An offshore drilling contractor needs a work-class remotely operated vehicle with its tether cage. It inspects wellheads, turns valves and carries tools. Ship and vehicle move differently, so the pair is lowered together on the ship's umbilical, and the vehicle then swims out on a lighter tether. One hand must work while the other holds on. Crews service the system on a wet deck, days from port, so common repairs must fit between dives. The contractor builds the systems for its own fleet.

| Need | Target or limit |
|---|---|
| Volume | 6 systems a year |
| Depth | 3000 m, seawater |
| Ship's umbilical | 40 mm, armoured; 3300 V three-phase, 130 kW; optical fibres |
| Tether, from stock | 27 mm, neutral in water; running bend radius at least 250 mm |
| Excursion; take-in | 450 m; 35 m/min |
| Size, latched together | 3.8 m long, 2.1 m wide, 5.0 m high to the umbilical's termination |
| Mass in air | 7.5 t at most |
| Snatch on recovery | twice the hanging weight |
| Payload | 300 kg in air, of which 120 kg remains in the sea |
| Vehicle alone in the sea | 0 to 30 kg light |
| Hands | 100 kg each at full reach; reach 1.7 m working, 1.4 m holding |
| Pull ahead, standing still | 9 kN |
| Loss of power | releases neither the vehicle nor a held load |
| Exchange on deck | a gripper or the vehicle's electronics within 2 hours |
| Cost aim | €1.8 million a system, without large tooling |

The designer's answer:

**What the sea and the hoist ask**

Three cases size most of the system. At 3000 m the sea presses with 1025 × 9.81 × 3000 = 30 MPa. On recovery everything hangs on the umbilical, at twice its weight. In the water the vehicle must carry itself, so each kilogram on it costs foam. The cage always hangs, so its weight matters only to the hoist.

**Decisions**

1. **The cage sits on top of the vehicle.** A garage would have to surround a hull 3.4 m long. My cage is 1.88 m across its fenders, so it needs far less steel under the 7.5 t limit. It stands turned 8° on the vehicle; the latch would accept any angle, but the buffers must land beside the thruster wells.

2. **Aluminium below, steel above.** Foam of 530 kg/m³ lifts only 0.93 kg per kilogram of its own mass. The vehicle's frame is therefore welded aluminium, nearly all of it 6061. The cage is S355, which is cheaper and stronger at the weld.

3. **One oil supply for thrust and arms.** Electric thrusters would need seven pressure-proof drives, and the arms would still need oil. One 112 kW motor turns a tandem pump: up to 242 L/min and 257 bar for thrust, and 75 L/min at 207 bar for the arms. A limiter keeps the sum to 100 kW, which is what the umbilical can feed, so thrust drops while the arms draw full flow.

4. **Four level thrusters at 45°, three vertical.** Each 45 cc motor is rated at 170 N m and drives its propeller directly, which makes 23 kW at 1300 rpm. If half of that reaches the jet, each 350 mm propeller pushes with (4 × 1025 × 0.096 × 11 600²)^⅓ = 3.8 kN. Two thrusters set fore and aft would give 7.6 kN, short of 9. Four at 45° would give 4 × 3.8 × 0.707 = 10.7 kN on the motor's 112 kW, and give 10.7 × (100/112)^⅔ = 9.9 kN on the limiter's 100. At 1300 rpm each motor takes 58.5 L/min, so the pump has the flow for four at full speed, not seven; on 100 kW the four turn at 1300 × (100/112)^⅓ = 1250 rpm. All seven thrusters are alike, which serves the cost and the spares box.

5. **Foam poured into its own skin.** Seven rotationally moulded HDPE skins, 3 mm thick, hold the foam as it cures and then protect it. The 1666 kg of foam fills 3.14 m³ and lifts about 1.56 t. The main block is parted into four, so that no piece holds more than 323 kg of foam. Six 25 kg lead weights at the stern trim the vehicle. Payload replaces them.

6. **A latch that load keeps shut.** Two dogs lean under the 160 mm head of a hollow bullet. The vehicle puts 21 kN on each, 54.5 mm inside its pivot: 1.14 kN m toward shut. The opening cylinder makes about 0.4 kN m, so it can't release a hanging vehicle. Springs close the dogs. A hook held by oil would fail the loss-of-power need.

7. **The lift goes through solid bars.** Two 80 × 120 mm bars join the lift tower to two 80 mm square cross beams. At double load the bars see 42 kN × 760 mm / 4 / 192 cm³ = 42 MPa, and the cross beams 21 kN × 210 mm / 85.3 cm³ = 52 MPa. The second figure takes all the weight as coming up the columns; foam that rests further out adds to it, so the proof lift must confirm the welds. Above, a two-axis gimbal lets the umbilical lean without bending at its socket.

8. **The tether turns on rollers, not on a small sheave.** Two swivelling roller arcs hold it at 280 mm radius between drum and bullet. The drum's 650 mm barrel takes 34 turns a layer; seven nested layers hold about 610 m, enough for the 550 m fitted. A 5:1 gear pair gives 1.5 kN m. A driven V-sheave keeps the wraps tight: the pinch roller's 2 kN × 0.3 / sin 22.5° grips with 1.6 kN, and its motor pulls 1.2 kN.

9. **Two arms from one set of links.** The working arm has seven functions. The holding arm has five, with a fixed knuckle in place of two wrist actuators, which saves cost. At the lower stop the shoulder cylinder gives 40.6 kN × 59 mm = 2.4 kN m. The load needs 981 N × 1.74 m = 1.7 kN m, and the arm itself some 0.6. Wrist pitch needs 0.61 kN m for the load, plus the hand's weight, against 0.8. Load-holding valves and the wrists' brakes keep the pose without power.

10. **Dry pods, oil-filled boxes.** Valves, driver boards and junction boxes lie in oil at sea pressure, so their walls stay thin. The pods stay at one atmosphere. Their tubes are 250 mm outside and, at the seals, 204 mm inside. There they see 2 × 30.2 × 125² / (125² − 102²) = 181 MPa, against a yield of 240 for 6061-T6. The cap, drilled for 14 connectors, still needs its own sum. All connectors sit in the cap that carries the tray, so a pod is wired on the bench and its electronics draw out as one.

11. **Hoses outside the joints.** The working arm's wrist hoses run in lanes beside the plates and arch behind the turret. They pass outside the stowed joints, so they are long enough for the stretched arm. Compensators keep oil housings half a bar over the sea.

**Making six a year**

- Frames: sawn sections and cut plates, welded. No piece needs a press tool.
- Arm links, manifolds, pedestals: milled 6061, anodised. Manifold galleries are straight drillings, plugged or piped at the ends.
- Shafts, headed pins, bullet: turned 316. The arms' swing, shoulder and elbow, the drum and the gimbal run in phenolic laminate bushes, which seawater can wet.
- Propellers: 42 a year, investment cast in 316, then faced, bored and broached. Milling would start from a billet of about 69 kg.
- Gimbal beams: seats bored in line after welding; shims faced at assembly take up the rest.
- Jaws and wrist spindles: dowel holes reamed to a position of 0.02 mm, so that jaws can be exchanged between spindles. The dowels have about 0.02 mm of play, but at worst the two hole spacings differ by 0.04 mm, so each spare jaw is tried on before it sails.
- Bought: motors, pumps, cylinders, valves, bearings, slip ring, sensors, foam resin, tether.

**Assembly and service**

1. Weld the vehicle frame from the floor up; bolt on the bullet and skids.
2. Fit valve packs, power unit, reservoirs, pod and boxes.
3. Build the thrusters on the bench and hang them by their feet.
4. Fit the camera and the arms, each from its kingpin outward.
5. Lower the foam on, draw it down with tie rods, then add fenders, nose guard and side panels.
6. Weld the cage. Add funnel, buffers, roller arcs and level wind, and lower it over the bullet.
7. Fit the dogs round the bullet, which is their gauge. Add the cage's equipment, gimbal, drum, deck and fenders.
8. Run hoses and cables, fill, bleed, test insulation, and trim in a tank.

On deck, three pins are driven out to free a jaw's fingers and rod; then two screws come out, and the jaw slips off its dowels. A turret's plates and hub are reamed together and stay a set.

**Check against the brief**

- Volume: met; the processes suit six a year.
- Depth: to be tested in a pressure chamber.
- Umbilical: the 40 mm socket and 3300 V are met, and the fibres run through slip ring and tether to the pod. With the pump limited to 100 kW, all outputs come to about 110 kW, and at 85% efficiency the system draws 110 / 0.85 = 129 kW; with the motor's full 112 kW it would draw 144. That leaves nothing for a worse efficiency, so the draw is to be tested; it sets the final limit, and with it the pull.
- Tether bend: **missed** away from the rollers, and on one of them. If the vehicle pulls sideways, the tether's centre line bends to 164 mm at the funnel and 69 mm at the bullet's mouth. A larger mouth would not fit a head that passes the latch. Pilots must stay below the cage while reeling. The funnel's mouth needs a radius of 250 − 13.5 = 237 mm, and the bullet's bolted foot must sit lower, or the wider bell strikes it before the dogs shut. Both cost lift, to be won back with foam elsewhere in the hull. The tether needs a bend limiter above the bullet, 250 × π / 2 = 390 mm long, and the cage must rise by as much from the rollers up. Off the bare barrel the tether turns by about 30° on the upper arc's first roller, so that arc needs rollers for 18° more. The fixed tail inside the vehicle turns at about 0.1 m; the tether's maker must allow that at rest, or the tail needs a wider path.
- Excursion: met, 550 m of tether. Take-in: met, 41 m/min on the bare barrel, the slowest layer.
- Size: length and width met, about 3.5 m with the arm hoses and 1.88 m. The height is 4.42 m, or 4.42 + 0.39 = 4.81 m with the raised cage; whether the bend limiter's fixing fits in the last 0.19 m must be checked when it is chosen.
- Mass: 6.9 t by a sum of the pieces, or about 7.0 t with the taller cage. To be weighed.
- Snatch: to be tested by proof lift. The cage's roof beams are solid bars of 60 × 100 mm. At 7.0 t plus the payload they see 36 kN × 528 mm / 100 cm³ = 190 MPa at double load. A hollow section of that size with 8 mm walls would see 36 kN × 528 mm / 51.5 cm³ = 369, over its 355. Under the cage's floor, each long girder alone sees 21 kN × 520 mm / 37.3 cm³ = 293 MPa from the vehicle; the sum with the floor plate and the cage's units must be done before the lift. I give no rating for loads hung under the latched vehicle.
- Payload: 300 kg in air, and up to 135 kg in the sea in place of the lead; to be tested in the tank. Away from the stern it tilts the vehicle, by about 6° amidships; heavy units must shift until the lead, and so the payload, can sit there level.
- Vehicle alone: about 10 kg light by estimate; to be tested.
- Hands: reach met, 1.90 and 1.55 m from the swing axis. The 100 kg at full reach isn't shown: the shoulder's 2.4 kN m faces about 2.3 before friction. The arm's weight and the friction must be worked out, and a wider shoulder cylinder fitted if they take the rest; to be tested. With the elbow fully folded its torque falls to 1.0 kN m, so a heavy load must then stay close in.
- Pull: 9.9 kN expected, less what the after pair loses by blowing over its own motors; to be tested. Only 0.9 kN is spare, so that loss must be estimated first; if it is more, the propellers must grow. The level thrusters' ducts also shade roughly a quarter of each fore vertical jet.
- Loss of power: to be tested; the latch's springs and geometry, the brakes and the load-holding valves need no power.
- Exchange time: to be tested.
- Cost: not costed. Common thrusters, shared arm links, the steel cage and the lack of press tools serve it. Large tooling: missed; the foam skins need seven moulds, up to 2.5 m long. The foam must be milled from bought blocks and coated instead, at a price still to be worked out.

Docking has one more weak spot: the funnel's throat leaves 5 mm a side, and that is the only guide once the dogs open. The new funnel needs a longer throat.

**Next**

The model that follows doesn't yet have the wider funnel, the bullet's lower foot, the bend limiter with its taller cage, the foam that wins back the lift, the upper arc's extra rollers, the shifted units, or the milled foam blocks. Release waits for all of them.

design.py (build123d, millimetres) builds the pieces and their assembly, and ends with product, the parts list, where each made piece names the folder of its shop programs. Its other words: bodies: what moves as one, the first standing still; joins: how the copies of a body hold; joints: a tree, each at 0 in the pose drawn; stops: copies that meet at the end of a range; loops: pins that close a linkage; couples: gears, screws, belts and cables; springs: their two ends; cables: drawn only; order: each copy with the way it comes from, and how far; show: about six seconds of the product at work; carries: the load of its use; yearly: how many are made in a year; spec: the ratings, loads, sizes and flows of such a product; drives: what moves each axis; tools: tool points with their payload; balances: it walks, flies, swims or balances; tolerances: datums, sizes and fits that matter, by piece. Part 1 of 8:

FILE: design.py
import functools
from contextlib import contextmanager
from itertools import zip_longest
from math import acos, atan2, cos, degrees, dist, hypot, pi, radians, sin, sqrt, tan
from types import SimpleNamespace

from build123d import *


def polar(r, angle, centre=(0, 0)):
    return centre[0] + r * cos(radians(angle)), centre[1] + r * sin(radians(angle))


def circle_of(d, count, first=0):
    return [polar(d / 2, first + k * 360 / count) for k in range(count)]


def corners(x, y):
    return [(x, y), (-x, y), (-x, -y), (x, -y)]


SIDES = (1, -1)

# Materials and finishes
ALU, ALU_SHEET, SS, STEEL = "aluminium 6061-T6", "aluminium 5052-H32", "stainless steel 316", "structural steel S355"
BRONZE = "phosphor bronze"
PE, POM, LAMINATE, NBR, EPDM = "HDPE", "acetal (POM)", "phenolic laminate", "rubber NBR", "rubber EPDM"
YELLOW, GREY, DARK, BLACK = "#f7bd00 paint", "#9b9a95 paint", "#34353a paint", "#1b1b1e paint"
BLACK_ANODISED = "#1b1b1e anodised aluminium"
HULL, BLUE, RED_BROWN, ANODISED = "#fbc400 plastic", "#0d5fb4 plastic", "#9a4a3c plastic", "#3a3937 anodised aluminium"
BRIGHT, RUBBER, BLACK_PE, WHITE = "stainless steel", "#3b3c40 rubber", "#222426 plastic", "#e4e4e0 paint"

# Metric screws: pitch, clearance hole, and the socket head's diameter; all are A4-80 and go in with thread-locker
PITCH = {3: 0.5, 4: 0.7, 5: 0.8, 6: 1, 8: 1.25, 10: 1.5, 12: 1.75, 16: 2, 20: 2.5}
FINE = {8: 1, 12: 1.5, 16: 1.5, 20: 1.5, 27: 2, 36: 2}  # pitch of the ports (ISO 9974-1) and glands
CLEAR = {3: 3.4, 4: 4.5, 5: 5.5, 6: 6.6, 8: 9, 10: 11, 12: 13.5, 16: 17.5, 20: 22}
HEAD = {3: 5.5, 4: 7, 5: 8.5, 6: 10, 8: 13, 10: 16, 12: 18, 16: 24, 20: 30}
LOCK_NUT = {8: (6.8, 9.2), 16: (14.8, 19.6)}  # height of the hexagon, and over the nylon ring
PLAY, PRESS, SWELL = 0.06, 0.09, 0.2  # on the diameter: off a shaft, onto a bush, and in a bush's bore for pressing and soaking
SPIGOT_PLAY, LEAD_IN = 0.2, 1  # off a painted or anodised spigot, and its chamfer
TIGHT, SLIP = 0.03, 0.03  # the hole that holds a dowel is cut with a reamer this much under size, and one that slips over it this much over
DOWEL_POSITION = 0.02  # the zone for the axis of a dowel hole in a piece that is exchanged
EDGE_BREAK = 0.3  # on every laser-cut edge in metal, before the coat; the solids leave it out

# Thruster, about its shaft, with the propeller at z = 0 and the foot toward -y
PROP_D, PROP_PITCH, PROP_HUB_D, PROP_HUB = 350, 330, 76, (-45, 45)
BLADE = [(30, 22, 14), (80, 48, 10), (130, 70, 7), (180, 88, 4)]  # radius, half width seen from astern, thickness
BLADE_EDGE = 2.5
NOZZLE_BORE, NOZZLE_D, NOZZLE_L, NOZZLE_FLAT = 356, 410, 180, 202
FOOT_T, FOOT_W, FOOT_Z = 25, 140, (-280, 60)
FOOT_OFFSET = NOZZLE_FLAT + FOOT_T
PEDESTAL_Z, PEDESTAL_D, STRUT_W, SOLE_W, SPACER_D = (-200, -100), 130, 32, 70, 70
NOZZLE_SCREWS, PEDESTAL_SCREWS, FOOT_BOLT_X, FOOT_BOLT_Z = corners(18, 25), [(0, -125), (0, -175)], 35, (-250, -60)
RETAINER_D, RETAINER_T, RETAINER_SCREWS, SEAL_BORE = 110, 22, circle_of(90, 3), 65
SEAL_LEAD_IN = (2, 20)  # length and angle at the seal bore's mouth, to ISO 3601-2: it opens wider than the retainer's O-ring
MOTOR_SCREWS, MOTOR_SPIGOT, MOTOR_SPIGOT_L, MOTOR_FLANGE_T, MOTOR_END = [(53, 0), (-53, 0)], 80, 6, 15, -335
SPACER_ROOM = 0.2  # between the bearing spacer and the motor's spigot, so that the motor's flange always seats first
SHAFT_D, SHAFT_LAND_D, PROP_BORE, SHAFT_ENDS, ABUTMENT = 35, 45, 30, (-186, 76), (39.5, 3)  # the abutments touch the bearings' inner rings only
# Involute splines, 30 degrees: module, teeth, tooth thickness, and the hub's minor and major diameter
MOTOR_SPLINE, SPLINE_L, SPLINE_BORE_L = (1.25, 18, 2.6, 22.5, 25), 24, 32  # DIN 5480 W25 x 1.25 x 18
PUMP_SPLINE = (3.175, 13, 5, 38.25, 44.45)  # SAE D, 13 teeth 8/16
TAB_WASHER_T, TAB_SLOT = 1.25, (7, 15)  # DIN 5406 MB7; the width of its slot in a shaft, and the slot's floor from the axis
BEARING_D, NEEDLE_Z, THRUST_Z, SEAL_RING_Z = 52, (-130, -110), (-172, -140), (-104, -79)
KEY_W, KEY_H, KEY_L, KEY_Z = 8, 7, 50, 0  # DIN 6885 A
OIL_PORTS = [(90, (NEEDLE_Z[0] + THRUST_Z[1]) / 2), (-50, NEEDLE_Z[1] - 2)]  # angle and z of the feed, and of the bleed at the top

# Vehicle frame: the bow points to -y and port to +x
LEG_D, LEG_WALL, LEG_X, LEG_Y = 140, 6, 700, 1150
LEG_VENT = (LEG_X - 20, LEG_Y - 49)  # through floor and pad, beside the beams: the sea fills each leg
SKID_W, SKID_H, SKID_X, SKID_SCREWS = 90, 70, 740, (-950, -300, 300, 950)
SILL, BEAM, RIB_Y, FLOOR_HALF = (80, 60, 5), (80, 80, 6), 420, 1225
FLOOR_T, FLOOR_Z, PAD_T, PAD_Z, FOAM_Z = 20, 150, 12, 1128, 1220
BEAM_Z, RAIL_X, COLUMN_X, SPINE_X, OUTRIGGER_X = FOAM_Z - BEAM[1] / 2, 730, 330, 590, 385
SIDE_X, SIDE_T, PANEL_HALF, PANEL_TOP = 762, 8, 815, 685
PANEL_SCREWS = [(s * 790, z) for s in SIDES for z in (250, 600)]
LOUVRE_Y, LOUVRE_Z, LOUVRE_H = (-1035, -900), range(355, 680, 80), 36
BOW_GUSSET_HOLES, STERN_GUSSET_HOLES = [*[(y, 755) for y in range(-1020, -899, 60)], (-960, 880)], [(1020, 755)]
BAR_SLOPE, BAR_PITCH, BAR_GAP, BAR_WINDOW, SWIRL_Z = 26, 187, 95, (225, 740, 250, 625), 435
TIE_ROD, NOSE_ROD_Y, STERN_BOLT_Y, OUTRIGGER_TIP = (290, 1065), -1375, 1350, -1505
LEVEL_THRUSTER, WELL_X, WELL_Y = (540, 790), 345, RIB_Y + BEAM[0] / 2 + FOOT_OFFSET
WELLS = [(WELL_X, -WELL_Y), (-WELL_X, -WELL_Y), (0, WELL_Y)]
JET_OPENINGS = [(135, 600, -855, -470), (-600, -135, -855, -470), (-215, 215, 470, 980)]  # x and y of the floor's openings under the wells
LIFT_BEAM = (80, 120)  # the two bars that hang the vehicle and its through-frame load on the tower
LIFT_PLATE_Z = FOAM_Z - LIFT_BEAM[1] - PAD_T
TOWER_D, TOWER_WALL, TOWER_TOP, BULLET_FLANGE, BULLET_BOLTS = 160, 10, 1900, 260, circle_of(220, 6)
BULLET_D, BULLET_HEAD, BULLET_BORE, BULLET_MOUTH_R, BULLET_NECK, BULLET_CATCH, BULLET_TOP = 110, 160, 36, 55, 2095, 2240, 2310
GRIP_Z, GRIP_EYE, GRIP_EYE_W = (1290, 1790), (40, 1045), 12  # the sleeve on the tether, inside the tower, and x and z of its eye
ARM_X, ARM_Y, PLATFORM_T, TOE_Y, PAD_EYE = 540, -1400, 20, -1520, (742, -1420)
KINGPIN_SCREWS, SWING_ANCHOR, TOE_SCREWS = circle_of(124, 4, 45), (-470, 100), (440, 710)
ANCHOR_FLANGE, ANCHOR_SPIGOT, ANCHOR_SCREWS, ANCHOR_FORK = (124, 16), (50, 10), corners(40, 46), (60, 94)
PORCH_HALF, PORCH_Y, PORCH_TOP, PORCH_T, PORCH_SCREWS = 364, (-1615, -1230), 250, 6, (-280, 0, 280)
GUARD_PLATE_SCREWS, CAMERA_Y, ROTATOR_FEET = (-330, -150, 70, 250), -1400, corners(52, 35)

# What stands on the floor: its place, and its screws about that place
POWER_UNIT, POWER_FEET = (0, 120), corners(190, 240)  # its pumps point forward, between the two fore jets; the stern jet is clear
POD_AT, SADDLE_Y, SADDLE_SCREWS = (-565, 0), 220, [(160, 0), (-160, 0)]
TRANSFORMER_AT, TRANSFORMER_FEET = (560, 60), corners(110, 270)
TOOL_PACKS = [(135, -1035), (-135, -1035)]
RESERVOIRS, RESERVOIR_FEET = [(550, 650), (-550, 650)], [(0, 145), (0, -145)]
RESERVOIR_PORTS = {"main": {"outlet": (250, 295, 300), "motor drains": (220, 330, 400), "pump drain": (220, 265, 380), "relief": (220, 25, 400)},  # diameter, angle and z, under the after thrusters' jets
                   "tool": {"outlet": (250, 205, 120), "pump drain": (250, 235, 260), "relief": (220, 135, 440)}}
# The shaft seals, the valve covers and the two housings at 3.3 kV each have their own oil
BOW_COMPENSATORS = {"fore seal": (635, -960), "valve": (-635, -960)}
COMPENSATORS, CAN_FEET = {"aft seal": (540, 960), "termination": (-540, 960), "motor": (560, -320)}, [(100, 0), (-100, 0)]
FILTERS, FILTER_FEET = [(290, 640), (290, 860), (-290, 640)], [(0, 75), (0, -75)]
NAVIGATOR_AT, LOG_AT, POD_EARTH = (670, -620), (-325, 880), (-80, -350)
# 150 kg of lead leave the vehicle level and about 10 kg light in the sea, with its weight 370 under its buoyancy
TRIM_AT, TRIM_SIZE = [(-235, 1060), *[(x, 1165) for x in range(-560, -39, 130)]], (110, 232)
ANODES_AT = [(200, 1055), (-60, 1050)]
BOX_SIZE, BOX_SCREWS, BULKHEAD_T, BULKHEAD_Z = (430, 560, 100), corners(150, 215), 15, 850
DRAIN_SIZE, DRAIN_SCREWS, DRAIN_SUNK, DRAIN_GALLERY, DRAIN_PITCH = (70, 170, 42), [(22, 60), (22, -60)], 6, (-14, 21), 34  # the block that gathers the thrusters' case drains


def shifted(centres, points):
    return [(x + u, y + v) for x, y in centres for u, v in points]

# Buoyancy: rotomoulded skins, poured full of syntactic foam
FOAM_HALF, FOAM_TOP, TOP_EDGE, BEVEL_Z, SKIN, SEAM = 800, 2000, 730, 1770, 3, 2
MAIN_Y, BAND, STERN_Y = (-1235, 1255), 82, 1455
SPLIT_Z, EDGE_R, CURE_GAP = 1610, 14, 1  # the main block is parted down the middle and behind the fenders
ARCH_Y, ARCH_W, ARCH_H, ARCH_DEPTH = (-720, 770), 360, 300, 165
WELL_D, WELL_ROOM, CENTRE_WELL, FUNNEL_WELL, ROD_POCKET, ROD_POCKET_DEPTH = 410, 480, 300, 520, 80, 60
NOSE = [(-1500, FOAM_TOP, 500), (-1745, 1945, 110), (-1855, 1795, 40), (-1855, 1700, 40), (-1570, 1430, 200), (-1430, FOAM_Z)]
CHEEK = [(-1400, 2020), (-1590, 1840, 80), (-1600, 1545, 200), (-1530, 1360), (-1900, 1360), (-1900, 2020)]
NOSE_PLAN, SLOT_HALF, SLOT_Y = [(700, -1380), (700, -1640, 200), (640, -1900)], 62, -1695
BEACON_AT, BEACON_Z, SPOT_AT, SPOT_Z, NOSE_ROD_SEAT = (475, -1590), 1930, (105, -1525), 1955, 1965
FENDER_Y, FENDER_Z, FENDER_H, FENDER_OUT, FENDER_WEB = (-1150, 1190), 1675, 190, 48, 12
FENDER_SCREWS, FENDER_END_W = range(-1050, 1200, 440), 55
STERN_FENDER_Z, STERN_FENDER_SCREWS, RAIL_SCREWS = 1700, (-600, 0, 600), (-1360, -1480)

# Nose guard: centre lines of its tubes, on the port side
TUBE_D, TUBE_WALL, TUBE_BEND, GUARD_Z = 35, 3, 60, 1780
RAIL = [(FOAM_HALF + TUBE_D / 2, -1290, GUARD_Z), (FOAM_HALF + TUBE_D / 2, -1680, GUARD_Z), (745, -1890, GUARD_Z)]
RIB_X, HOOP_X, BROW_Y, BROW_Z, HUMP, MID_Y, MID_Z = 290, 100, -1420, 2040, 2120, -1785, 2015
CORNER_X, KNEE, CHEEK_Y, CHIN_Y, CHIN_Z = 690, (-1770, 1980), -1632, -1790, 1590
BUMPER_H, BUMPER_SCREWS, LAMP_X = 55, [(150, -1890), (500, -1890), (FOAM_HALF + TUBE_D / 2, -1560)], (250, 560)
SADDLE_BACK, FLOOD_HOLE, BROW_JOINT_X = 11, 6, 500  # a coped tube ends this far from the other's centre line; the sea fills each tube
SONAR_Z, SONAR_SCREWS = (1690, 1875, 1985), (-20, 20)  # its foot, and its head, which looks out over the rail

# Arms: each link runs along its own x, with its hinge along y
POSES = {"starboard": (5, 100, -100, -85), "port": (8, 102, -128, -60)}  # swing, shoulder, elbow and wrist, as stowed
SWING_RANGE, SHOULDER_RANGE, PITCH_RANGE, YAW_RANGE, JAW_OPEN = (-60, 60), (-10, 110), (-90, 90), (-60, 60), 30
ELBOW_RANGE = {"starboard": (-145, -15), "port": (-135, -5)}
UNSTOW = {"starboard": {"swing": {"shoulder": -45, "elbow": 60}, "elbow": {"shoulder": -35, "wrist pitch": 85}, "wrist pitch": {"shoulder": -35}},
          "port": {"swing": {"shoulder": -45, "elbow": 60}, "shoulder": {"elbow": 40}, "elbow": {"shoulder": -35}}}
# Torque at 207 bar, in N m: with the arm level (the swing within 45 degrees), and at the longest lever. At the far end of
# each range, where the load asks less, the shortened levers give 830, 2100 and 980
TORQUES = {name: {"swing": (1400, 2900), "shoulder": (2400, 4400), "elbow": (elbow, 2900)} for name, elbow in (("starboard", 1550), ("port", 980))}
KINGPIN_D, KINGPIN_FLANGE, KINGPIN_ROOT, HUB_D, HUB_BORE, HUB_Z, HUB_HALF = 75, (156, 16), 7.5, 102, 83, (24, 195), 60
EAR, EAR_W, EAR_ROOT, EAR_TOP, SWING_EYE_Z, CLEVIS_GAP, SWING_PIN_L = 115, 60, 42, 100, 58, 32, 74
HUB_SCREWS, HUB_DOWELS, HUB_DOWEL = [(x, z) for x in (-46, 46) for z in (120, 175)], [(-46, 147.5), (46, 147.5)], (10, 30)
INNER_HALF, INNER_T, OUTER_HALF, OUTER_T = 55, 15, 72, 15
SHOULDER, UPPER_ARM, FOREARM, WRIST = (160, 225), 700, 430, 170
SHOULDER_LEVER, ELBOW_LEVER = polar(110, -40, SHOULDER), polar(105, 165)
SHOULDER_ANCHOR, ELBOW_ANCHOR, ARM_SPACER = (480, -38), (220, 38), (552, -12)
PIN_D, PIN_HEAD, KEEPER_R, BUSH_D = 30, (62, 5), 23, 38
WEB_T, BACK_WEB, BACK_WEB_Z, FORE_WEB, FORE_WEB_Z = 15, (110, 400), 105, (110, 330), 44
VANE_HALF, VANE_FOOT, VANE_SCREWS, VANE_FOOT_SCREWS, VANE_PORT, VANE_PORT_HOLE = 52, 62, circle_of(44, 6), corners(42, 42), 12, 19
WRIST_D, WRIST_Z, WRIST_SCREWS, WRIST_BEARING, WRIST_BEARINGS_Z = 104, (90, 160), circle_of(90, 4), (62, 18), (104, 130)
WRIST_SEAL, WRIST_PORTS, JAW_DOWELS, JAW_DOWEL = (45, 68, 8), [(45, 125), (-45, 125)], circle_of(64, 2, 40), (6, 20)
JAW_Z, JAW_SLOT, JAW_SCREWS, FINGER_PIVOT, FINGER_W, FINGER_TIP, JAW_PIN, LEVER_T = (174, 298), (41, 232), [(31, 0), (-31, 0)], (34, 278), 40, 410, 12, 13
STEM_D, STEM_Z, WRIST_RING, STEM_RING = 8, 106, (70, 3), (20, 3)
JAW_STROKE = 2 * FINGER_PIVOT[0] * tan(radians(JAW_OPEN / 2))
JAW_PIN_AT = (0, FINGER_PIVOT[1] - JAW_STROKE / 2)

# Valve packs: seven subplate valves along y, working ports toward +x; seen from the valve, each face runs P, A, T, B clockwise
# face, valve_screws: about a station. work: depth of the A and B drillings. galleries: x from the stations, and depth. drills: face, work, gallery. spot_face: diameter and depth
TOOL_PACK = SimpleNamespace(  # valve faces to ISO 4401-02-01
    name="Tool", size=(250, 360, 70), screws=corners(95, 162), cover=(250, 296, 70), station_x=33, pitch=34,
    face={"P": (0, -9), "T": (0, 9), "A": (-7.7, 0), "B": (7.7, 0)}, valve_screws=[(-12, -11.25), (12, -12), (12, 12), (-12, 11.25)], valve=(44, 32, 37), valve_l=150,
    work={"A": 52, "B": 16}, galleries={"P": (-23, 49), "T": (15, 34)}, splay=1.2, drills=(4.5, 9, 16), spot_face=(5, 2), work_thread=16, main_thread=20)
THRUSTER_PACK = SimpleNamespace(  # valve faces to ISO 4401-03-02
    name="Thruster", size=(310, 460, 90), screws=corners(120, 212), cover=(310, 390, 80), station_x=36, pitch=50,
    face={"P": (0, -10.4), "T": (0, 10.4), "A": (-8.8, 0), "B": (8.7, 0)}, valve_screws=[(-21.5, -15.5), (19, -16.25), (19, 16.25), (-21.5, 15.5)], valve=(68, 46, 47), valve_l=205,
    work={"A": 68, "B": 20}, galleries={"P": (-30, 60), "T": (21, 44)}, splay=1.8, drills=(7, 12, 22), spot_face=(8, 3), work_thread=20, main_thread=27)
STATIONS, PORT_DEPTH, COVER_WALL, COVER_TOP, GASKET_T = 7, 14, 14, 12, 2
GASKET_SEAT, PACK_SUNK = 0.8 * GASKET_T, 14
DRIVER_SIZE, DRIVER_SCREWS = (62, 240), shifted([(0, y) for y in (-115, 0, 115)], [(-26, 0), (26, 0)])
CONTROLLER_SIZE, CONTROLLER_SCREWS, BOARD_T, BOARD_LIFT = (120, 100), corners(55, 45), 1.6, 8
VALVE_PLUGS, SUPPLY_PLUG, SENSOR_PLUG, PLUG_H, TERMINAL_H = [(24, 27 * (k - 3.5)) for k in range(8)], (-12, 97), (-14, -99), 7, 12  # on the driver board
OUTLETS, CONTROLLER_SUPPLY, SUPPLY_H = [(44, 14 * (k - 2.5)) for k in range(6)], (-10, -40), 16
CONTROLLER_PLUGS = {"multiplexer": (-42, 42), "valve bus": (-26, 42), "leak probe": (-9, 42), "stop loop": (4, 42), "multiplexer feed": (14, 44)}

# Junction box and electronics pod
BOX_WALL, BOX_FLOOR, LID_T, LID_POCKET, TERMINAL_SCREWS, EARTH_STUD = 18, 16, 20, 8, [(0, 130), (0, -130)], (0, 215)
LID_SCREWS = [(x, y) for x in (-206, -69, 69, 206) for y in (-271, -135, 0, 135, 271) if abs(x) > 200 or abs(y) > 270]
BOX_GLANDS, GLAND_Z, TETHER_GLAND, BOX_BLEED_X = (-170, 0, 170), 55, 36, 180
BOX_EARTH, CAP_EARTH = (155, -340), polar(112, 245)  # where a strap meets the frame beside a box, and the cap of a pod
POD_D, POD_BORE, POD_SEAL_BORE, POD_L, POD_Z, CAP_T, CAP_SPIGOT = 250, 200, 204, 560, 150, 40, 25
CAP_SCREWS, CHASSIS_SCREWS, SADDLE_T, SADDLE_EAR = circle_of(228, 4, 45), [(20, -51), (-20, -51)], 40, 36
POD_PLUGS = [*[polar(80, a) for a in range(-10, 191, 25)], *[polar(44, a) for a in (30, 90, 150)], *[polar(80, a) for a in (285, 255)]]  # all in the cap that carries the tray
CAGE_POD_PLUGS = POD_PLUGS[:9:2]
CHASSIS, CHASSIS_W, CHASSIS_T, CHASSIS_DROP, POD_UNITS = [(0, -23), (0, 0), (480, 0)], 130, 4, 15, (90, 240, 400)
DIMMER_X, DIMMER_SIZE, DIMMER_FEET = 240, (80, 80, 34), corners(47, 28)

# Power unit, along its shaft from the motor's face, and the camera's two rotators
MOTOR_D, MOTOR_L, SHAFT_Z, MOTOR_FACE, BELL_L, BELL_SCREWS, PUMP_SCREWS = 440, 800, 240, 400, 130, circle_of(300, 8, 22.5), corners(81, 81)
PUMP_SPIGOT, MOTOR_SHAFT_D, COUPLING_L, BELL_RINGS, BELL_PORTS = 152.4, 55, BELL_L - 27, ((258, 3), (160, 3)), [(0, 60), (90, 60)]  # SAE D four-bolt flange
ROTATOR_L, ROTATOR_SCREWS, CAMERA_SCREWS, TILT_AT, PAN_RANGE, TILT_RANGE = 120, circle_of(44, 4, 45), [(70, 0), (-70, 0)], (-150, -170), (-150, 150), (-90, 90)

# Tether cage, in a frame of its own, which is turned on the vehicle
CAGE_TURN, CAGE_FLAT, CAGE_R, RIM_T, RIM_H, FLANGE_W, FLANGE_T = 8, 830, 895, 10, 104, 85, 12
CAGE_FLOOR_Z, CAGE_FLOOR_T, CAGE_TOP, ROOF_T, DECK_T = 2085, 15, 4000, 10, 5
POST, POST_X, POST_Y, SIDE_POST, SIDE_POST_AT, POST_FOOT_SCREWS, POST_HOLES = (60, 100, 8), 300, 795, (40, 80, 5), (775, 330), [(0, 62), (0, -62)], (3440, 3640)
DRUM_CAMERA_Z = 3150
SIDE_POST_VENT = (12, 30)  # diameter, and distance from each end, in the inboard face: the sea fills each post
GIRDER, GIRDER_Y = (100, 60, 8), 275  # under the floor, from the latch to the posts
SHELF_Z, SHELF_T, SHELF_Y, WEB_H, WEB_HOLES, SILL_BAR_Z, LINTEL_Z, CAGE_GUSSET = 3100, 15, 625, 115, (-50, 120, 220), 2245, 3840, 110
CAGE_BOX_Z, CAGE_BOX_Y, CAGE_FENDER, CURVE_SCREWS, FLAT_SCREWS = 2575, -640, (100, 45), (7, 23, 39), (-190, 190)
POST_RIB, POST_RIBS_Z, SILL_LUGS, TREAD_PITCH, TREAD_LINE, TREAD_ANGLES = 12, (2240, 2960, 3088), (195, 50), 60, (0.22, 0.3), (45, 135)
FENDER_NIP = FENDER_WEB - 2  # under the screws' heads
HATCH, LIFT_POCKET, DECK_HOLES, DECK_SCREWS = (270, 205), (237, 735), [(90, [(-190, -350), (190, -350), (190, 350)]), (120, [(495, 410)])], [*corners(560, 560), *corners(770, 150), (0, 700), (0, -700)]
GIMBAL_Z, TRUNNION_Z, GIMBAL_BEAM, CRADLE_T, CRADLE_END, CRADLE_END_T = 3925, 4085, (25, 155), 20, (-70, 80), 25
GIMBAL_PIN, GIMBAL_HEAD, GIMBAL_SCREWS, GIMBAL_BUSH, PITCH_BUSH_L = (60, 54), (110, 12), corners(*polar(45, 30)), 68, 30  # no screw cuts the metal over a pin
GIMBAL_GAP, GIMBAL_SHIM, BUSH_PROUD = 6, 4, 1.5  # the gap takes the welders' 3 mm either way; each shim is faced at assembly to leave 0.5 of play
SLING_D, SLING_NECK, SLING_Z, LASHINGS = 125, 80, (2640, 3770), (2860, 3230, 3450)
SLING_X = (POST[0] + SLING_D) / 2 + POST_RIB
SOCKET_D, SOCKET_Z, UMBILICAL_D, UMBILICAL_TOP, TETHER_D = 150, (4030, 4420), 40, 5200, 27

# Drum, about its axis, which runs fore and aft
DRUM_AT, BARREL_D, BARREL_T, BARREL_HALF, END_T, CHEEK_D, CHEEK_T, CHEEKS = (-60, 3290), 650, 10, 540, 20, 1140, 10, (-540, 400)
WINDING_D, JOURNAL_D, STUB_BORE, STUB_BOLTS, BLOCK_Y, BLOCK_T, BLOCK_SCREWS = 1000, 100, 50, circle_of(180, 6), 640, 50, (-85, -30, 30, 85)
MODULE, WHEEL_TEETH, PINION_TEETH, GEAR_W, GEAR_BOLTS, BACKLASH = 5, 90, 18, 40, circle_of(350, 8, 22.5), 0.3
SLIP_RING_SCREWS, DRIVE_PINS, GEROTOR_SCREWS, GEROTOR_SPIGOT = circle_of(180, 4, 45), [(37, 0), (-37, 0)], corners(42, 42), 70
PINION_X = DRUM_AT[0] + MODULE * (WHEEL_TEETH + PINION_TEETH) / 2
DRUM_RING, FIBRE_PORT, PIGTAIL_HOLE = (300, 400, 20), (180, 45), (38, 290)  # angle and z on the slip ring; diameter and angle in the barrel
# The tether's inner end slants out through a notch in the after cheek, and loops on that cheek into a rotating junction box
DRUM_BOX, DRUM_BOX_AT, DRUM_BOX_FLOOR, DRUM_BOX_SCREWS, DRUM_GLAND_X, DRUM_EARTH = (176, 400, 100), (420, -35), 20, corners(52, 164), -40, (45, -240)
DRUM_LID_SCREWS, DRUM_EARTH_STUD = [*shifted([(0, y) for y in (-180, -60, 60, 180)], [(79, 0), (-79, 0)]), (0, 191), (0, -191)], (0, 168)
SLANT, NOTCH, NOTCH_H, CLEAT_ANGLES, CLEAT_SCREWS, CLEAT_H = 90, (40, 92), 32, (40, 115), [(28, 0), (-28, 0)], 80  # degrees round the barrel, from where the tether leaves it

# Level wind, exit sheave and latch
WIND_X, WIND_Y, WIND_Z, WIND_T, WIND_BARS, WIND_BAR_D, WIND_LEAD, WIND_FOOT_X = 540, (-584, 449), 2735, 25, (-100, 100), 50, 12, 486
WIND_JOURNAL, WIND_BUSH, WIND_COUPLING, WIND_BRACE, CARRIAGE_L, CARRIAGE_RECESS, CARRIAGE_BUSH = 20, (25, 3), (50, 60), (160, 400), 100, 48, 58
# The tether runs over two arcs of rollers, at ten times its diameter; each swivels about the tether's upright run, and so faces the other
BEND_R, SWIVEL_X, SWIVEL_Z, SWIVEL_PIN, SWIVEL_HUB, SWIVEL_SEAT = 280, 430, (2340, 2900), 45, (180, 285), 100
ARC_HALF, HUB_L, ARC_SCREWS, ARC_TOP, CAP_SIZE = 31, 84, shifted([(0, 227)], corners(29, 31)), 272, (58, 8)
ROLLER_TREAD, ROLLER_SLOPE, ROLLER_PIN, ROLLERS, SHEAVE_TREAD, SHEAVE_W, SHEAVE_ANGLE, GROOVE = 36, 25, 12, range(6, 82, 15), 120, 50, 58.5, 8
# Two springs of 750 N press the pinch roller on with 2 kN; at a friction of 0.3 the sheave's 45 degree V then pulls 1.6 kN
SHEAVE_D, SHEAVE_V, LOWER_ANGLES, PINCH_TREAD, PINCH_ARM, PINCH_T, PINCH_BRIDGE = 148, 45, (6, 20, 34, 83), 50, 60, 8, (145, 296, 24)  # the bridge's x, z and width
PINCH_SPRING, SPRING_SEAT_T, STUD_L, STUD_DEPTH = {"wire": 5, "outer": 25, "active_coils": 10, "free_length": 89, "fitted_length": 78}, 3, 150, 22
# The dogs lean under the bullet's head, 25 short of it when the cage sits on the vehicle. To open, their noses must rise 19: they can't while it hangs on them
DOG_PIVOT, DOG_TAIL, DOG_TOP, DOG_T, DOG_OPEN, DOG_PIN = (122, 2122), (215, 2150), BULLET_CATCH - 25, 48, 20, 25
LATCH_PIN, LATCH_CHEEK, LATCH_CLOSED, LATCH_ARCH = 16, (25, 20), 190, (290, 380)
FUNNEL_D, FUNNEL_MOUTH, FUNNEL_THROAT, FUNNEL_R, FUNNEL_SCREWS, DOCK_PADS = 440, 486, 170, 150, circle_of(390, 4, 45), corners(600, 330)
CAGE_POD, CAGE_UNIT, CAGE_UNIT_FEET, CAGE_TRANSFORMER, CAGE_PACK, CAGE_RESERVOIR = (-270, 0), (-600, 0), corners(100, 240), (0, 520), (300, -180), (615, 215)
CAGE_CANS, CAGE_FILTER, CAGE_SPLITTER, SPLITTER_FEET = [(-450, -545), (-470, 530)], (465, 540), (375, -530), corners(70, 115)
CAGE_ANODES = [(0, s * y) for s in SIDES for y in (420, 560)]
CLAMP_PAD, CLAMP_WALL, CLAMP_BORE, GREY_CLAMP_BORE = (60, 30, 12), 8, (20, 18), (44, 60)  # a bore's diameter, and how far it lies from the screw
FEED_CLAMPS_Z, HOSE_CLAMPS_Z, GREY_CLAMP_Z = (3650, 3330, 3010), (2560, 2880, 3200), 3130

SUCTION_HOSE, MAIN_HOSE, FEED_HOSE, MOTOR_HOSE, SMALL_HOSE, ARM_HOSE = [(d, "black rubber") for d in (50, 38, 26, 20, 13, 9)]  # bores 38, 25, 19, 12, 6 and 4
POWER_LEAD, LEAD, THIN_LEAD, CAGE_LEAD, RED_LEAD = (20, "#d9662b rubber"), (12, "black rubber"), (9, "#24456e rubber"), (20, "#e0702f rubber"), (16, "#c8281e rubber")
GREY_HOSE, TETHER, OIL_LINE, WIRE = (44, "#4b4d50 rubber"), (TETHER_D, "#f2c200 rubber"), (8, "#5a4a2c plastic"), (2.5, "#b8322a plastic")
EARTH_STRAP, EARTH_CORE, LUG_TAIL = (5, "#7fae2a plastic"), (2.5, "#7fae2a plastic"), (0, -22, 1.5)
SUPPLY_WIRE = (5, "#b8322a plastic")  # a twisted pair of 2.5 mm2 in PTFE
FERRULE, WIDEST_BEND, LOOM_Y, LOOM_PITCH, LOOM_LANES = 18, 12, 102, 10, 5  # the straight at each end; radius over diameter; the arms' hoses beside the plates
LOOM_R, LOOM_INSET, SWING_ARCH, YAW_BOW = 36, 44, 120, 210  # the tightest lane's radius, and its centre inside the elbow, under the nose; the slack for swing and for wrist yaw

X, Y, Z = Vector(1, 0, 0), Vector(0, 1, 0), Vector(0, 0, 1)
UP, DOWN = (Align.CENTER, Align.CENTER, Align.MIN), (Align.CENTER, Align.CENTER, Align.MAX)
pieces, makers = {}, {}


def listed(name, entry):
    """Enters a piece in the parts list, and builds it only once."""
    def enter(make):
        make = functools.cache(make)
        make.piece, pieces[name], makers[name] = name, entry, make
        return make
    return enter


def made(name, material, finish, **more):
    return listed(name, {"folder": name.lower().replace(" ", "_"), "material": material, "finish": finish, **more})


def bought(name, sold_as, finish, kg, **more):
    return listed(name, {"bought": sold_as, "finish": finish, "grams": round(kg * 1000, 1), **more})


def threads(d, places, depth, male=False, pitch=None):
    """The threads of a bought unit, each running down from one of the places."""
    return [{"male": male, "d": d, "pitch": pitch or PITCH[d], "from": tuple(p.position), "to": tuple((p * Pos(0, 0, -depth)).position)} for p in places]


def at(origin, z=Z, x=None):
    """A place whose own z points the given way."""
    return Plane(origin, z_dir=z, x_dir=x or (Y if abs(Vector(z).normalized().X) > 0.9 else X - Vector(z).normalized() * Vector(z).normalized().X)).location


def radial(d, where):
    """Places on a cylinder about z, from (angle, z)."""
    return [at((*polar(d / 2, angle), z), (*polar(1, angle), 0)) for angle, z in where]


def spots(place, points):
    return [place * Pos(*p) for p in points]


def outline(points, plane=Plane.XY):
    """A polygon; a third number rounds that corner."""
    with BuildSketch(plane) as sketch:
        area = sum(a[0] * b[1] - a[1] * b[0] for a, b in zip(points, [*points[1:], points[0]]))
        Polygon(*[p[:2] for p in (points if area > 0 else points[::-1])], align=None)
        for p in points:
            if len(p) > 2:
                fillet(sketch.vertices().sort_by_distance((*p[:2], 0))[0], p[2])
    return sketch.sketch


def section(*points):
    """Half the section of a turned piece, as (radius, z)."""
    return outline(points, Plane.XZ)


def mirrored(points):
    """A whole outline from its half on the +x side."""
    return [*points, *[(-p[0], *p[1:]) for p in points[::-1] if p[0]]]


def disc(d, z0, z1, mode=Mode.ADD, place=Location()):
    with Locations(place * Pos(0, 0, z0)):
        Cylinder(d / 2, z1 - z0, align=UP, mode=mode)


def block(x, y, z, mode=Mode.ADD):
    with Locations((x[0], y[0], z[0])):
        Box(x[1] - x[0], y[1] - y[0], z[1] - z[0], align=Align.MIN, mode=mode)


def holes(places, d, depth):
    with Locations(*places):
        Cylinder(d / 2, depth, align=DOWN, mode=Mode.SUBTRACT)


def tapped(places, d, depth):
    """Blind threads, with the tap drill's run-out below them."""
    holes(places, d, depth)
    holes(places, round(d - PITCH[d] + 0.001, 1), depth + 2 * PITCH[d])


def oil_ports(places, depth):
    """Ports M8x1, for an oil line or a bleed plug."""
    holes(places, 8, 13)
    holes(places, 8 - FINE[8], depth)


def counterbored(places, d, depth, sunk):
    holes(places, CLEAR[d], depth)
    holes(places, HEAD[d] + 2, sunk)


def countersunk(places, d, depth):
    holes(places, CLEAR[d], depth)
    with Locations(*places):
        Cone(d / 2, 1.12 * d, 0.62 * d, align=DOWN, mode=Mode.SUBTRACT)


def hexagon(across, z0, z1, mode=Mode.ADD):
    extrude(outline(circle_of(across / cos(radians(30)), 6), Plane.XY.offset(z0)), z1 - z0, mode=mode)


def spline_outline(spline, shaft=False):
    """The corners of a splined hub's bore, or of the shaft that slides in it; each flank is one chord of its involute."""
    m, teeth, thick, *diameters = spline
    pitch, pressure = m * teeth / 2, radians(30)

    def half_angle(r):
        lean = acos(pitch * cos(pressure) / r)
        return degrees((thick - 0.08 * shaft) / (2 * pitch) + tan(pressure) - pressure - tan(lean) + lean)

    root, tip = (d / 2 - 0.1 * m * shaft for d in diameters)
    return [polar(r, 360 * k / teeth + s * half_angle(r)) for k in range(teeth) for r, s in ((root, -1), (tip, -1), (tip, 1), (root, 1))]


def splined_shaft(spline, z0, z1):
    extrude(outline(spline_outline(spline, True), Plane.XY.offset(z0)), z1 - z0)


def driven_end(z, washer_z):
    """The lower end of a shaft: a socket for the motor's spline, and the slot for a tab washer's tongue."""
    width, floor = TAB_SLOT
    disc(MOTOR_SPLINE[3], z, z + SPLINE_BORE_L, Mode.SUBTRACT)
    extrude(outline(spline_outline(MOTOR_SPLINE), Plane.XY.offset(z)), SPLINE_L, mode=Mode.SUBTRACT)
    extrude(Plane.YZ.offset(floor) * slot((0, z - width), (0, washer_z + 0.5), width), width, dir=X, mode=Mode.SUBTRACT)


def journal(d, z0, z1, mode=Mode.ADD):
    """The shaft inside a bought unit, with the collar that locates it; subtracted, the room for it."""
    play = 0.05 * (mode == Mode.SUBTRACT)
    disc(d + 2 * play, z0 - play, z1, mode)
    disc(d + 12 + 2 * play, z0 - play, z0 + 10 + play, mode)


def ring(bore, d, width):
    with BuildPart() as p:
        disc(d, 0, width)
        disc(bore, 0, width, Mode.SUBTRACT)
    return p.part


def box_section(w, h, wall, length):
    """A length of hollow section about the z axis, from z = 0."""
    with BuildPart() as p:
        with BuildSketch():
            RectangleRounded(w, h, 1.5 * wall)
            RectangleRounded(w - 2 * wall, h - 2 * wall, 0.5 * wall, mode=Mode.SUBTRACT)
        extrude(amount=length)
    return p.part


def beam(size, length, bores=()):
    """A sawn beam; bores are (diameter, x, z), drilled through it along y."""
    with BuildPart() as p:
        add(box_section(*size, length))
        for d, x, z in bores:
            holes([at((x, size[1] / 2, z), Y)], d, size[1])
    return p.part


def bar(size, length, bores=()):
    """A sawn solid bar, drilled like a beam."""
    with BuildPart() as p:
        Box(*size[:2], length, align=UP)
        for d, x, z in bores:
            holes([at((x, size[1] / 2, z), Y)], d, size[1])
    return p.part


def plate(points, t, bores=(), openings=()):
    """A flat piece on z = 0; bores are (diameter, points), openings are sketches."""
    with BuildPart() as p:
        with BuildSketch():
            add(outline(points) if isinstance(points, list) else points)
            for opening in openings:
                add(opening, mode=Mode.SUBTRACT)
            for d, where in bores:
                with Locations(*where):
                    Circle(d / 2, mode=Mode.SUBTRACT)
        extrude(amount=t)
    return p.part


def oblong(x0, x1, y0, y1, r=0):
    return [(*p, r) if r else p for p in ((x0, y0), (x1, y0), (x1, y1), (x0, y1))]


def round_sketch(d):
    with BuildSketch() as sketch:
        Circle(d / 2)
    return sketch.sketch


def slot(a, b, width):
    with BuildSketch() as sketch:
        with Locations(((a[0] + b[0]) / 2, (a[1] + b[1]) / 2)):
            SlotCenterToCenter(dist(a, b), width, rotation=degrees(atan2(b[1] - a[1], b[0] - a[0])))
    return sketch.sketch


def folded(points, t, radius, width):
    """A strip whose underside runs through the points (x, z), from y = 0 to width."""
    p = [Vector(*q) for q in points]
    normals = [Z.cross(b - a).normalized() for a, b in zip(p, p[1:])]
    under, over = [points[0]], [tuple(p[0] + normals[0] * t)[:2]]
    for q, a, b in zip(p[1:], normals, normals[1:]):
        up = a.cross(b).Z > 0
        under.append((q.X, q.Y, radius + t * up))
        over.append((*tuple(q + (a + b) * t / (1 + a.dot(b)))[:2], radius + t * (not up)))
    with BuildPart() as part:
        extrude(outline([*under, points[-1], tuple(p[-1] + normals[-1] * t)[:2], *over[::-1]], Plane.XZ), width, dir=Y)
    return part.part


def bent_tube(points, d, wall, radius):
    with BuildPart() as p:
        with BuildLine() as path:
            FilletPolyline(*points, radius=radius)
        for edge in path.edges():
            with BuildSketch(Plane(at(edge @ 0, edge % 0) * Rot(0, 0, 40))):
                Circle(d / 2)
                Circle(d / 2 - wall, mode=Mode.SUBTRACT)
            extrude(amount=edge.length) if edge.geom_type == GeomType.LINE else sweep(path=edge)
    return p.part


def flipped(place, side, t):
    """The place of a flat piece, turned over about y for the other side."""
    return place if side > 0 else place * Pos(0, 0, t) * Rot(0, 180, 0)


# ---- Standard parts

def standard(name, size, build, length=0):
    make = listed(name, {"bought": size, "finish": "black rubber", "material": NBR} if size.startswith("ORING") else {"bought": size, "finish": BRIGHT, "material": SS})(build)
    make.length = length
    return make


def cap_screw(d, length):
    with BuildPart() as p:
        revolve(section((0, -length), (d / 2, -length), (d / 2, 0), (HEAD[d] / 2, 0), (HEAD[d] / 2, d), (0, d)), Axis.Z)
        hexagon(0.8 * d, 0.45 * d, d, Mode.SUBTRACT)
    return p.part


@functools.cache
def screw(d, length):
    return standard(f"Screw M{d}x{length}", f"ISO4762 M{d}x{length}", lambda: cap_screw(d, length), length)


@functools.cache
def flat_screw(d, length):
    def build():
        with BuildPart() as p:
            revolve(section((0, -length), (d / 2, -length), (d / 2, -0.62 * d), (1.12 * d, 0), (0, 0)), Axis.Z)
            hexagon(0.63 * d, -0.44 * d, 0, Mode.SUBTRACT)
        return p.part
    return standard(f"Countersunk screw M{d}x{length}", f"ISO10642 M{d}x{length}", build, length)


@functools.cache
def bolt(d, length):
    def build():
        with BuildPart() as p:
            disc(d, -length, 0)
            hexagon(HEAD[d], 0, 0.625 * d)
        return p.part
    return standard(f"Bolt M{d}x{length}", f"ISO4017 M{d}x{length}", build, length)


@functools.cache
def lock_nut(d):
    def build():
        with BuildPart() as p:
            hexagon(HEAD[d], 0, LOCK_NUT[d][0])
            disc(1.35 * d, *LOCK_NUT[d])
            disc(d, 0, LOCK_NUT[d][1], Mode.SUBTRACT)
        return p.part
    return standard(f"Lock nut M{d}", f"ISO7040 M{d}", build)


@functools.cache
def dowel(d, length):
    def build():
        with BuildPart() as p:
            disc(d, 0, length)
        return p.part
    make = bought(f"Dowel {d}x{length}", f"dowel pin ISO 8734 {d} m6 x {length}, hardened 17-4 PH stainless", BRIGHT, d * d * length * 6.1e-6)(build)
    make.length = length
    return make


@functools.cache
def o_ring(bore, cord):
    def build():
        with BuildPart() as p:
            with BuildSketch(Plane.XZ), Locations(((bore + cord) / 2, 0)):
                RegularPolygon(cord / 2, 8, major_radius=False, rotation=22.5)  # the round cord
            revolve(axis=Axis.Z)
        return p.part
    return standard(f"Seal ring {bore}x{cord}", f"ORING {bore}x{cord}", build)


@functools.cache
def bearing(name, sold_as, bore, race, d, width):
    """The outer and the inner ring of a rolling bearing."""
    return (bought(f"{name} outer", sold_as, "steel", (d * d - race * race) * width * 5e-6)(lambda: ring(race + 0.1, d, width)),
            bought(f"{name} inner", sold_as, "steel", (race * race - bore * bore) * width * 6e-6)(lambda: ring(bore, race, width)))


@functools.cache
def lip_seal(name, material, bore, d, width):
    def build():
        with BuildPart() as p:
            revolve(section(((d + PRESS) / 2, 0), ((d + PRESS) / 2, width), (d / 2 - 2, width), (d / 2 - 2, 2), (bore / 2 + 3, 2), (bore / 2 + 2, width - 1), (bore / 2, width - 2), (bore / 2 + 1, 0)), Axis.Z)
        return p.part
    return bought(name, f"rotary shaft seal {bore} x {d} x {width}, {material}", "black rubber", 0.02, material=material)(build)


@bought("Flange nut", "flanged nut with nylon insert, M20, A4", BRIGHT, 0.09, threads=threads(20, [Pos(0, 0, 24)], 24))
def make_flange_nut():
    with BuildPart() as p:
        revolve(section((0, 0), (21, 0), (21, 3), (13.5, 6), (13.5, 24), (0, 24)), Axis.Z)
        hexagon(30, 0, 20)
        disc(20, 0, 24, Mode.SUBTRACT)
    return p.part


@bought("Locking collar", "bearing locknut KM7 M35x1.5", "steel", 0.058, threads=threads(35, [Pos(0, 0, 8)], 8, pitch=1.5))
def make_locking_collar():
    with BuildPart() as p:
        revolve(section((17.5, 0), (26, 0), (26, 5), (20, 8), (17.5, 8)), Axis.Z)
        with PolarLocations(26, 4):
            Box(4, 5, 16, mode=Mode.SUBTRACT)
    return p.part


@bought("Tab washer", "lock washer DIN 5406 MB7", "steel", 0.01)
def make_tab_washer():
    """Its tongue lies in the shaft's slot, and one tab is bent into a notch of the collar."""
    with BuildPart() as p:
        disc(44, 0, TAB_WASHER_T)
        with PolarLocations(23, 15):
            Box(5, 4.8, TAB_WASHER_T, align=UP)
        disc(SHAFT_D + 0.2, 0, TAB_WASHER_T, Mode.SUBTRACT)
        block((TAB_SLOT[1] + 0.2, 19), (-3, 3), (0, TAB_WASHER_T))
        block((25.5 - TAB_WASHER_T, 25.5), (-2.4, 2.4), (-6, 0))
    return p.part


# ---- Thruster

@made("Nozzle", POM, BLUE)
def make_nozzle():
    inner, outer, end = NOZZLE_BORE / 2, NOZZLE_D / 2, NOZZLE_L / 2
    with BuildPart() as p:
        revolve(section((inner, -50, 80), (inner + 17, -end), (outer - 5, -end), (outer, -55, 100), (outer, 55, 100), (outer - 5, end), (inner + 17, end), (inner, 50, 80)), Axis.Z)
        block((-outer, outer), (-outer, -NOZZLE_FLAT), (-end, end), Mode.SUBTRACT)
        tapped(spots(at((0, -NOZZLE_FLAT, 0), -Y), NOZZLE_SCREWS), 8, 18)
    return p.part


@made("Thruster pedestal", ALU, BLACK_ANODISED)
def make_thruster_pedestal():
    (low, top), (lead, slope) = PEDESTAL_Z, SEAL_LEAD_IN
    with BuildPart() as p:
        with BuildSketch(Plane.XY.offset(low)):
            Circle(PEDESTAL_D / 2)
            add(outline(mirrored([(SOLE_W / 2, -NOZZLE_FLAT), (SOLE_W / 2, 20 - NOZZLE_FLAT, 6), (STRUT_W / 2, 35 - NOZZLE_FLAT, 25), (STRUT_W / 2, 0)])))
            fillet(vertices().filter_by(lambda v: abs(abs(v.X) - STRUT_W / 2) < 0.01 and v.Y > -PEDESTAL_D), 20)
        extrude(amount=top - low)
        for d, z0, z1 in ((SEAL_BORE, NEEDLE_Z[1], top), (BEARING_D, *NEEDLE_Z), (46, low, top), (BEARING_D, *THRUST_Z), (SPACER_D, low, THRUST_Z[0]), (MOTOR_SPIGOT, low, low + 7)):
            disc(d, z0, z1, Mode.SUBTRACT)
        with Locations((0, 0, top)):
            Cone(SEAL_BORE / 2, SEAL_BORE / 2 + lead * tan(radians(slope)), lead, align=DOWN, mode=Mode.SUBTRACT)
        tapped(spots(Pos(0, 0, top), RETAINER_SCREWS), 5, 13)
        tapped(spots(at((0, 0, low), -Z), MOTOR_SCREWS), 12, 24)
        tapped(spots(at((0, -NOZZLE_FLAT, 0), -Y), PEDESTAL_SCREWS), 12, 24)
        oil_ports(radial(PEDESTAL_D, OIL_PORTS), PEDESTAL_D / 2 - 15)
    return p.part


@made("Thruster foot", STEEL, BLACK)
def make_thruster_foot():
    with BuildPart() as p:
        extrude(outline(mirrored([(FOOT_W / 2, FOOT_Z[0], 12), (FOOT_W / 2, PEDESTAL_Z[0], 60), (36, FOOT_Z[1], 12)])), FOOT_T)
        countersunk(spots(Pos(0, 0, FOOT_T), NOZZLE_SCREWS), 8, FOOT_T)
        countersunk(spots(Pos(0, 0, FOOT_T), PEDESTAL_SCREWS), 12, FOOT_T)
        holes([Pos(s * FOOT_BOLT_X, z, FOOT_T) for s in SIDES for z in FOOT_BOLT_Z], 12, FOOT_T)
    return p.part


@made("Thruster shaft", SS, BRIGHT)
def make_thruster_shaft():
    low, top = SHAFT_ENDS
    r, land, seat = SHAFT_D / 2, SHAFT_LAND_D / 2, (PROP_BORE - 0.03) / 2
    step_r, step_z = ABUTMENT[0] / 2, NEEDLE_Z[1] + ABUTMENT[1]
    with BuildPart() as p:
        revolve(section((0, low), (r - 1, low), (r, low + 1), (r, NEEDLE_Z[1]), (step_r, NEEDLE_Z[1]), (step_r, step_z), (land, step_z), (land, PROP_HUB[0] - 1), (land - 1, PROP_HUB[0]), (seat, PROP_HUB[0]),
                        (seat, PROP_HUB[1] - 7), (seat - 1, PROP_HUB[1] - 6), (10, PROP_HUB[1] - 6), (10, top - 1.5), (8.5, top), (0, top)), Axis.Z)
        driven_end(low, THRUST_Z[0] - ABUTMENT[1])
        tapped([Pos(0, 0, top)], 6, 14)
        with BuildSketch(Plane(at((PROP_BORE / 2 - 4, 0, KEY_Z), X, Z))):
            SlotOverall(KEY_L, KEY_W)
        extrude(amount=KEY_H, mode=Mode.SUBTRACT)
    return p.part


@made("Bearing sleeve", SS, BRIGHT)
def make_bearing_sleeve():
    return ring(SHAFT_D + 0.1, 40, NEEDLE_Z[0] - THRUST_Z[1])

make_collar_spacer = made("Collar spacer", SS, BRIGHT)(lambda: ring(SHAFT_D + 0.1, *ABUTMENT))


@made("Bearing spacer", SS, BRIGHT)
def make_bearing_spacer():
    """Takes the thrust astern from the bearing's outer ring to the motor's spigot; the collar's socket spanner goes inside it."""
    r, low = (SPACER_D - 0.1) / 2, PEDESTAL_Z[0] + MOTOR_SPIGOT_L + SPACER_ROOM - THRUST_Z[0]
    with BuildPart() as p:
        revolve(section((24, 0), (r - 0.5, 0), (r, -0.5), (r, low), (32, low), (32, -5.5), (24, -1)), Axis.Z)
    return p.part


@made("Seal retainer", ALU, BLACK_ANODISED)
def make_seal_retainer():
    bore, spigot = SEAL_BORE / 2, (SEAL_BORE - PLAY) / 2
    with BuildPart() as p:
        revolve(section((27, -9), (spigot - 0.5, -9), (spigot, -8), (spigot, -6.5), (30, -6.5), (30, -2.5), (spigot, -2.5), (spigot, 0), (RETAINER_D / 2, 0), (RETAINER_D / 2, RETAINER_T - 3),
                        (RETAINER_D / 2 - 3, RETAINER_T), (bore + 0.5, RETAINER_T), (bore, RETAINER_T - 1), (bore, 4), (27, 4)), Axis.Z)
        counterbored(spots(Pos(0, 0, RETAINER_T), RETAINER_SCREWS), 5, RETAINER_T, RETAINER_T - 10)
    return p.part


def blade_section(r, half, thick):
    """A lens across the blade, at the helix angle of that radius."""
    rise, edge = half * min(PROP_PITCH / (2 * pi * r), 1.1), BLADE_EDGE / 2
    with BuildSketch(Plane.YZ.offset(r)) as sketch:
        with BuildLine():
            Spline((-half, edge - rise), (0, thick / 2), (half, edge + rise))
            Line((half, edge + rise), (half, rise - edge))
            Spline((half, rise - edge), (0, -thick / 2), (-half, -edge - rise))
            Line((-half, -edge - rise), (-half, edge - rise))
        make_face()
    return sketch.sketch


def propeller_casting(bore, stock):
    with BuildPart() as blade:
        loft([blade_section(*row) for row in BLADE])
        Cylinder(PROP_D / 2, NOZZLE_L, mode=Mode.INTERSECT)
    with BuildPart() as p:
        disc(PROP_HUB_D, PROP_HUB[0] - stock, PROP_HUB[1] + stock)
        with PolarLocations(0, 3, 60):
            add(blade.part)
        disc(bore, PROP_HUB[0] - stock, PROP_HUB[1] + stock, Mode.SUBTRACT)
    return p.part


@made("Propeller", SS, BRIGHT)
def make_propeller():
    with BuildPart() as p:
        add(propeller_casting(PROP_BORE, 0))
        block((0, PROP_BORE / 2 + 3.3), (-KEY_W / 2, KEY_W / 2), PROP_HUB, Mode.SUBTRACT)
    return p.part


@made("Propeller cap", POM, BLACK_PE)
def make_propeller_cap():
    inside = SHAFT_ENDS[1] - PROP_HUB[1]
    with BuildPart() as p:
        revolve(section((22, 0.5), (PROP_HUB_D / 2, 0.5), (PROP_HUB_D / 2, 24, 40), (18, 48), (6, 48), (6, inside + 10), (CLEAR[6] / 2, inside + 10), (CLEAR[6] / 2, inside), (22, inside)), Axis.Z)
    return p.part


@bought("Propeller key", "parallel key DIN 6885 A 8 x 7 x 50, stainless", BRIGHT, 0.02)
def make_propeller_key():
    with BuildPart() as p:
        with BuildSketch():
            SlotOverall(KEY_L, KEY_W)
        extrude(amount=KEY_H)
    return p.part


make_seal_sleeve = bought("Seal sleeve", "inner ring IR 45 x 50 x 25, ceramic coated", "steel", 0.07)(lambda: ring(SHAFT_LAND_D - PRESS / 2, 50, SEAL_RING_Z[1] - SEAL_RING_Z[0]))
THRUSTER_MOTOR = "hydraulic axial piston motor 45 cc, 300 bar, G3/4 ports, G1/4 case drain, splined shaft DIN 5480 W25"


@bought("Thruster motor case", THRUSTER_MOTOR, BLACK, 6.5)
def make_thruster_motor_case():
    face = PEDESTAL_Z[0]
    with BuildPart() as p:
        revolve(section((0, face + MOTOR_SPIGOT_L), (MOTOR_SPIGOT / 2 - 0.03, face + MOTOR_SPIGOT_L), (MOTOR_SPIGOT / 2 - 0.03, face), (40.8, face), (40.8, face - 2.4), (45, face - 2.4), (45, face), (PEDESTAL_D / 2, face), (PEDESTAL_D / 2, face - MOTOR_FLANGE_T),
                        (42, face - MOTOR_FLANGE_T), (42, MOTOR_END + 12), (32, MOTOR_END), (0, MOTOR_END)), Axis.Z)
        journal(30, face - 70, face + MOTOR_SPIGOT_L, Mode.SUBTRACT)
        block((-32, 32), (0, 54), (MOTOR_END + 6, MOTOR_END + 56))
        holes(spots(Pos(0, 0, face), MOTOR_SCREWS), CLEAR[12], MOTOR_FLANGE_T)
    return p.part


@bought("Thruster motor shaft", THRUSTER_MOTOR, "steel", 0.35)
def make_thruster_motor_shaft():
    with BuildPart() as p:
        journal(30, PEDESTAL_Z[0] - 70, SHAFT_ENDS[0] - 2)
        splined_shaft(MOTOR_SPLINE, SHAFT_ENDS[0] - 2, SHAFT_ENDS[0] + SPLINE_L - 2)
    return p.part


# ---- Vehicle frame

def crosswise(points):
    return [(y, x) for x, y in points]


def floor_threads():
    return {16: shifted([POWER_UNIT], POWER_FEET) + TRIM_AT,
            12: shifted([(POD_AT[0], s * SADDLE_Y) for s in SIDES], SADDLE_SCREWS) + shifted([TRANSFORMER_AT], TRANSFORMER_FEET) + shifted(RESERVOIRS, RESERVOIR_FEET) + ANODES_AT,
            10: shifted(TOOL_PACKS, TOOL_PACK.screws) + shifted(COMPENSATORS.values(), CAN_FEET) + shifted([*BOW_COMPENSATORS.values(), LOG_AT, NAVIGATOR_AT], crosswise(CAN_FEET)) + shifted(FILTERS, FILTER_FEET),
            6: shifted([POD_AT], [POD_EARTH])}
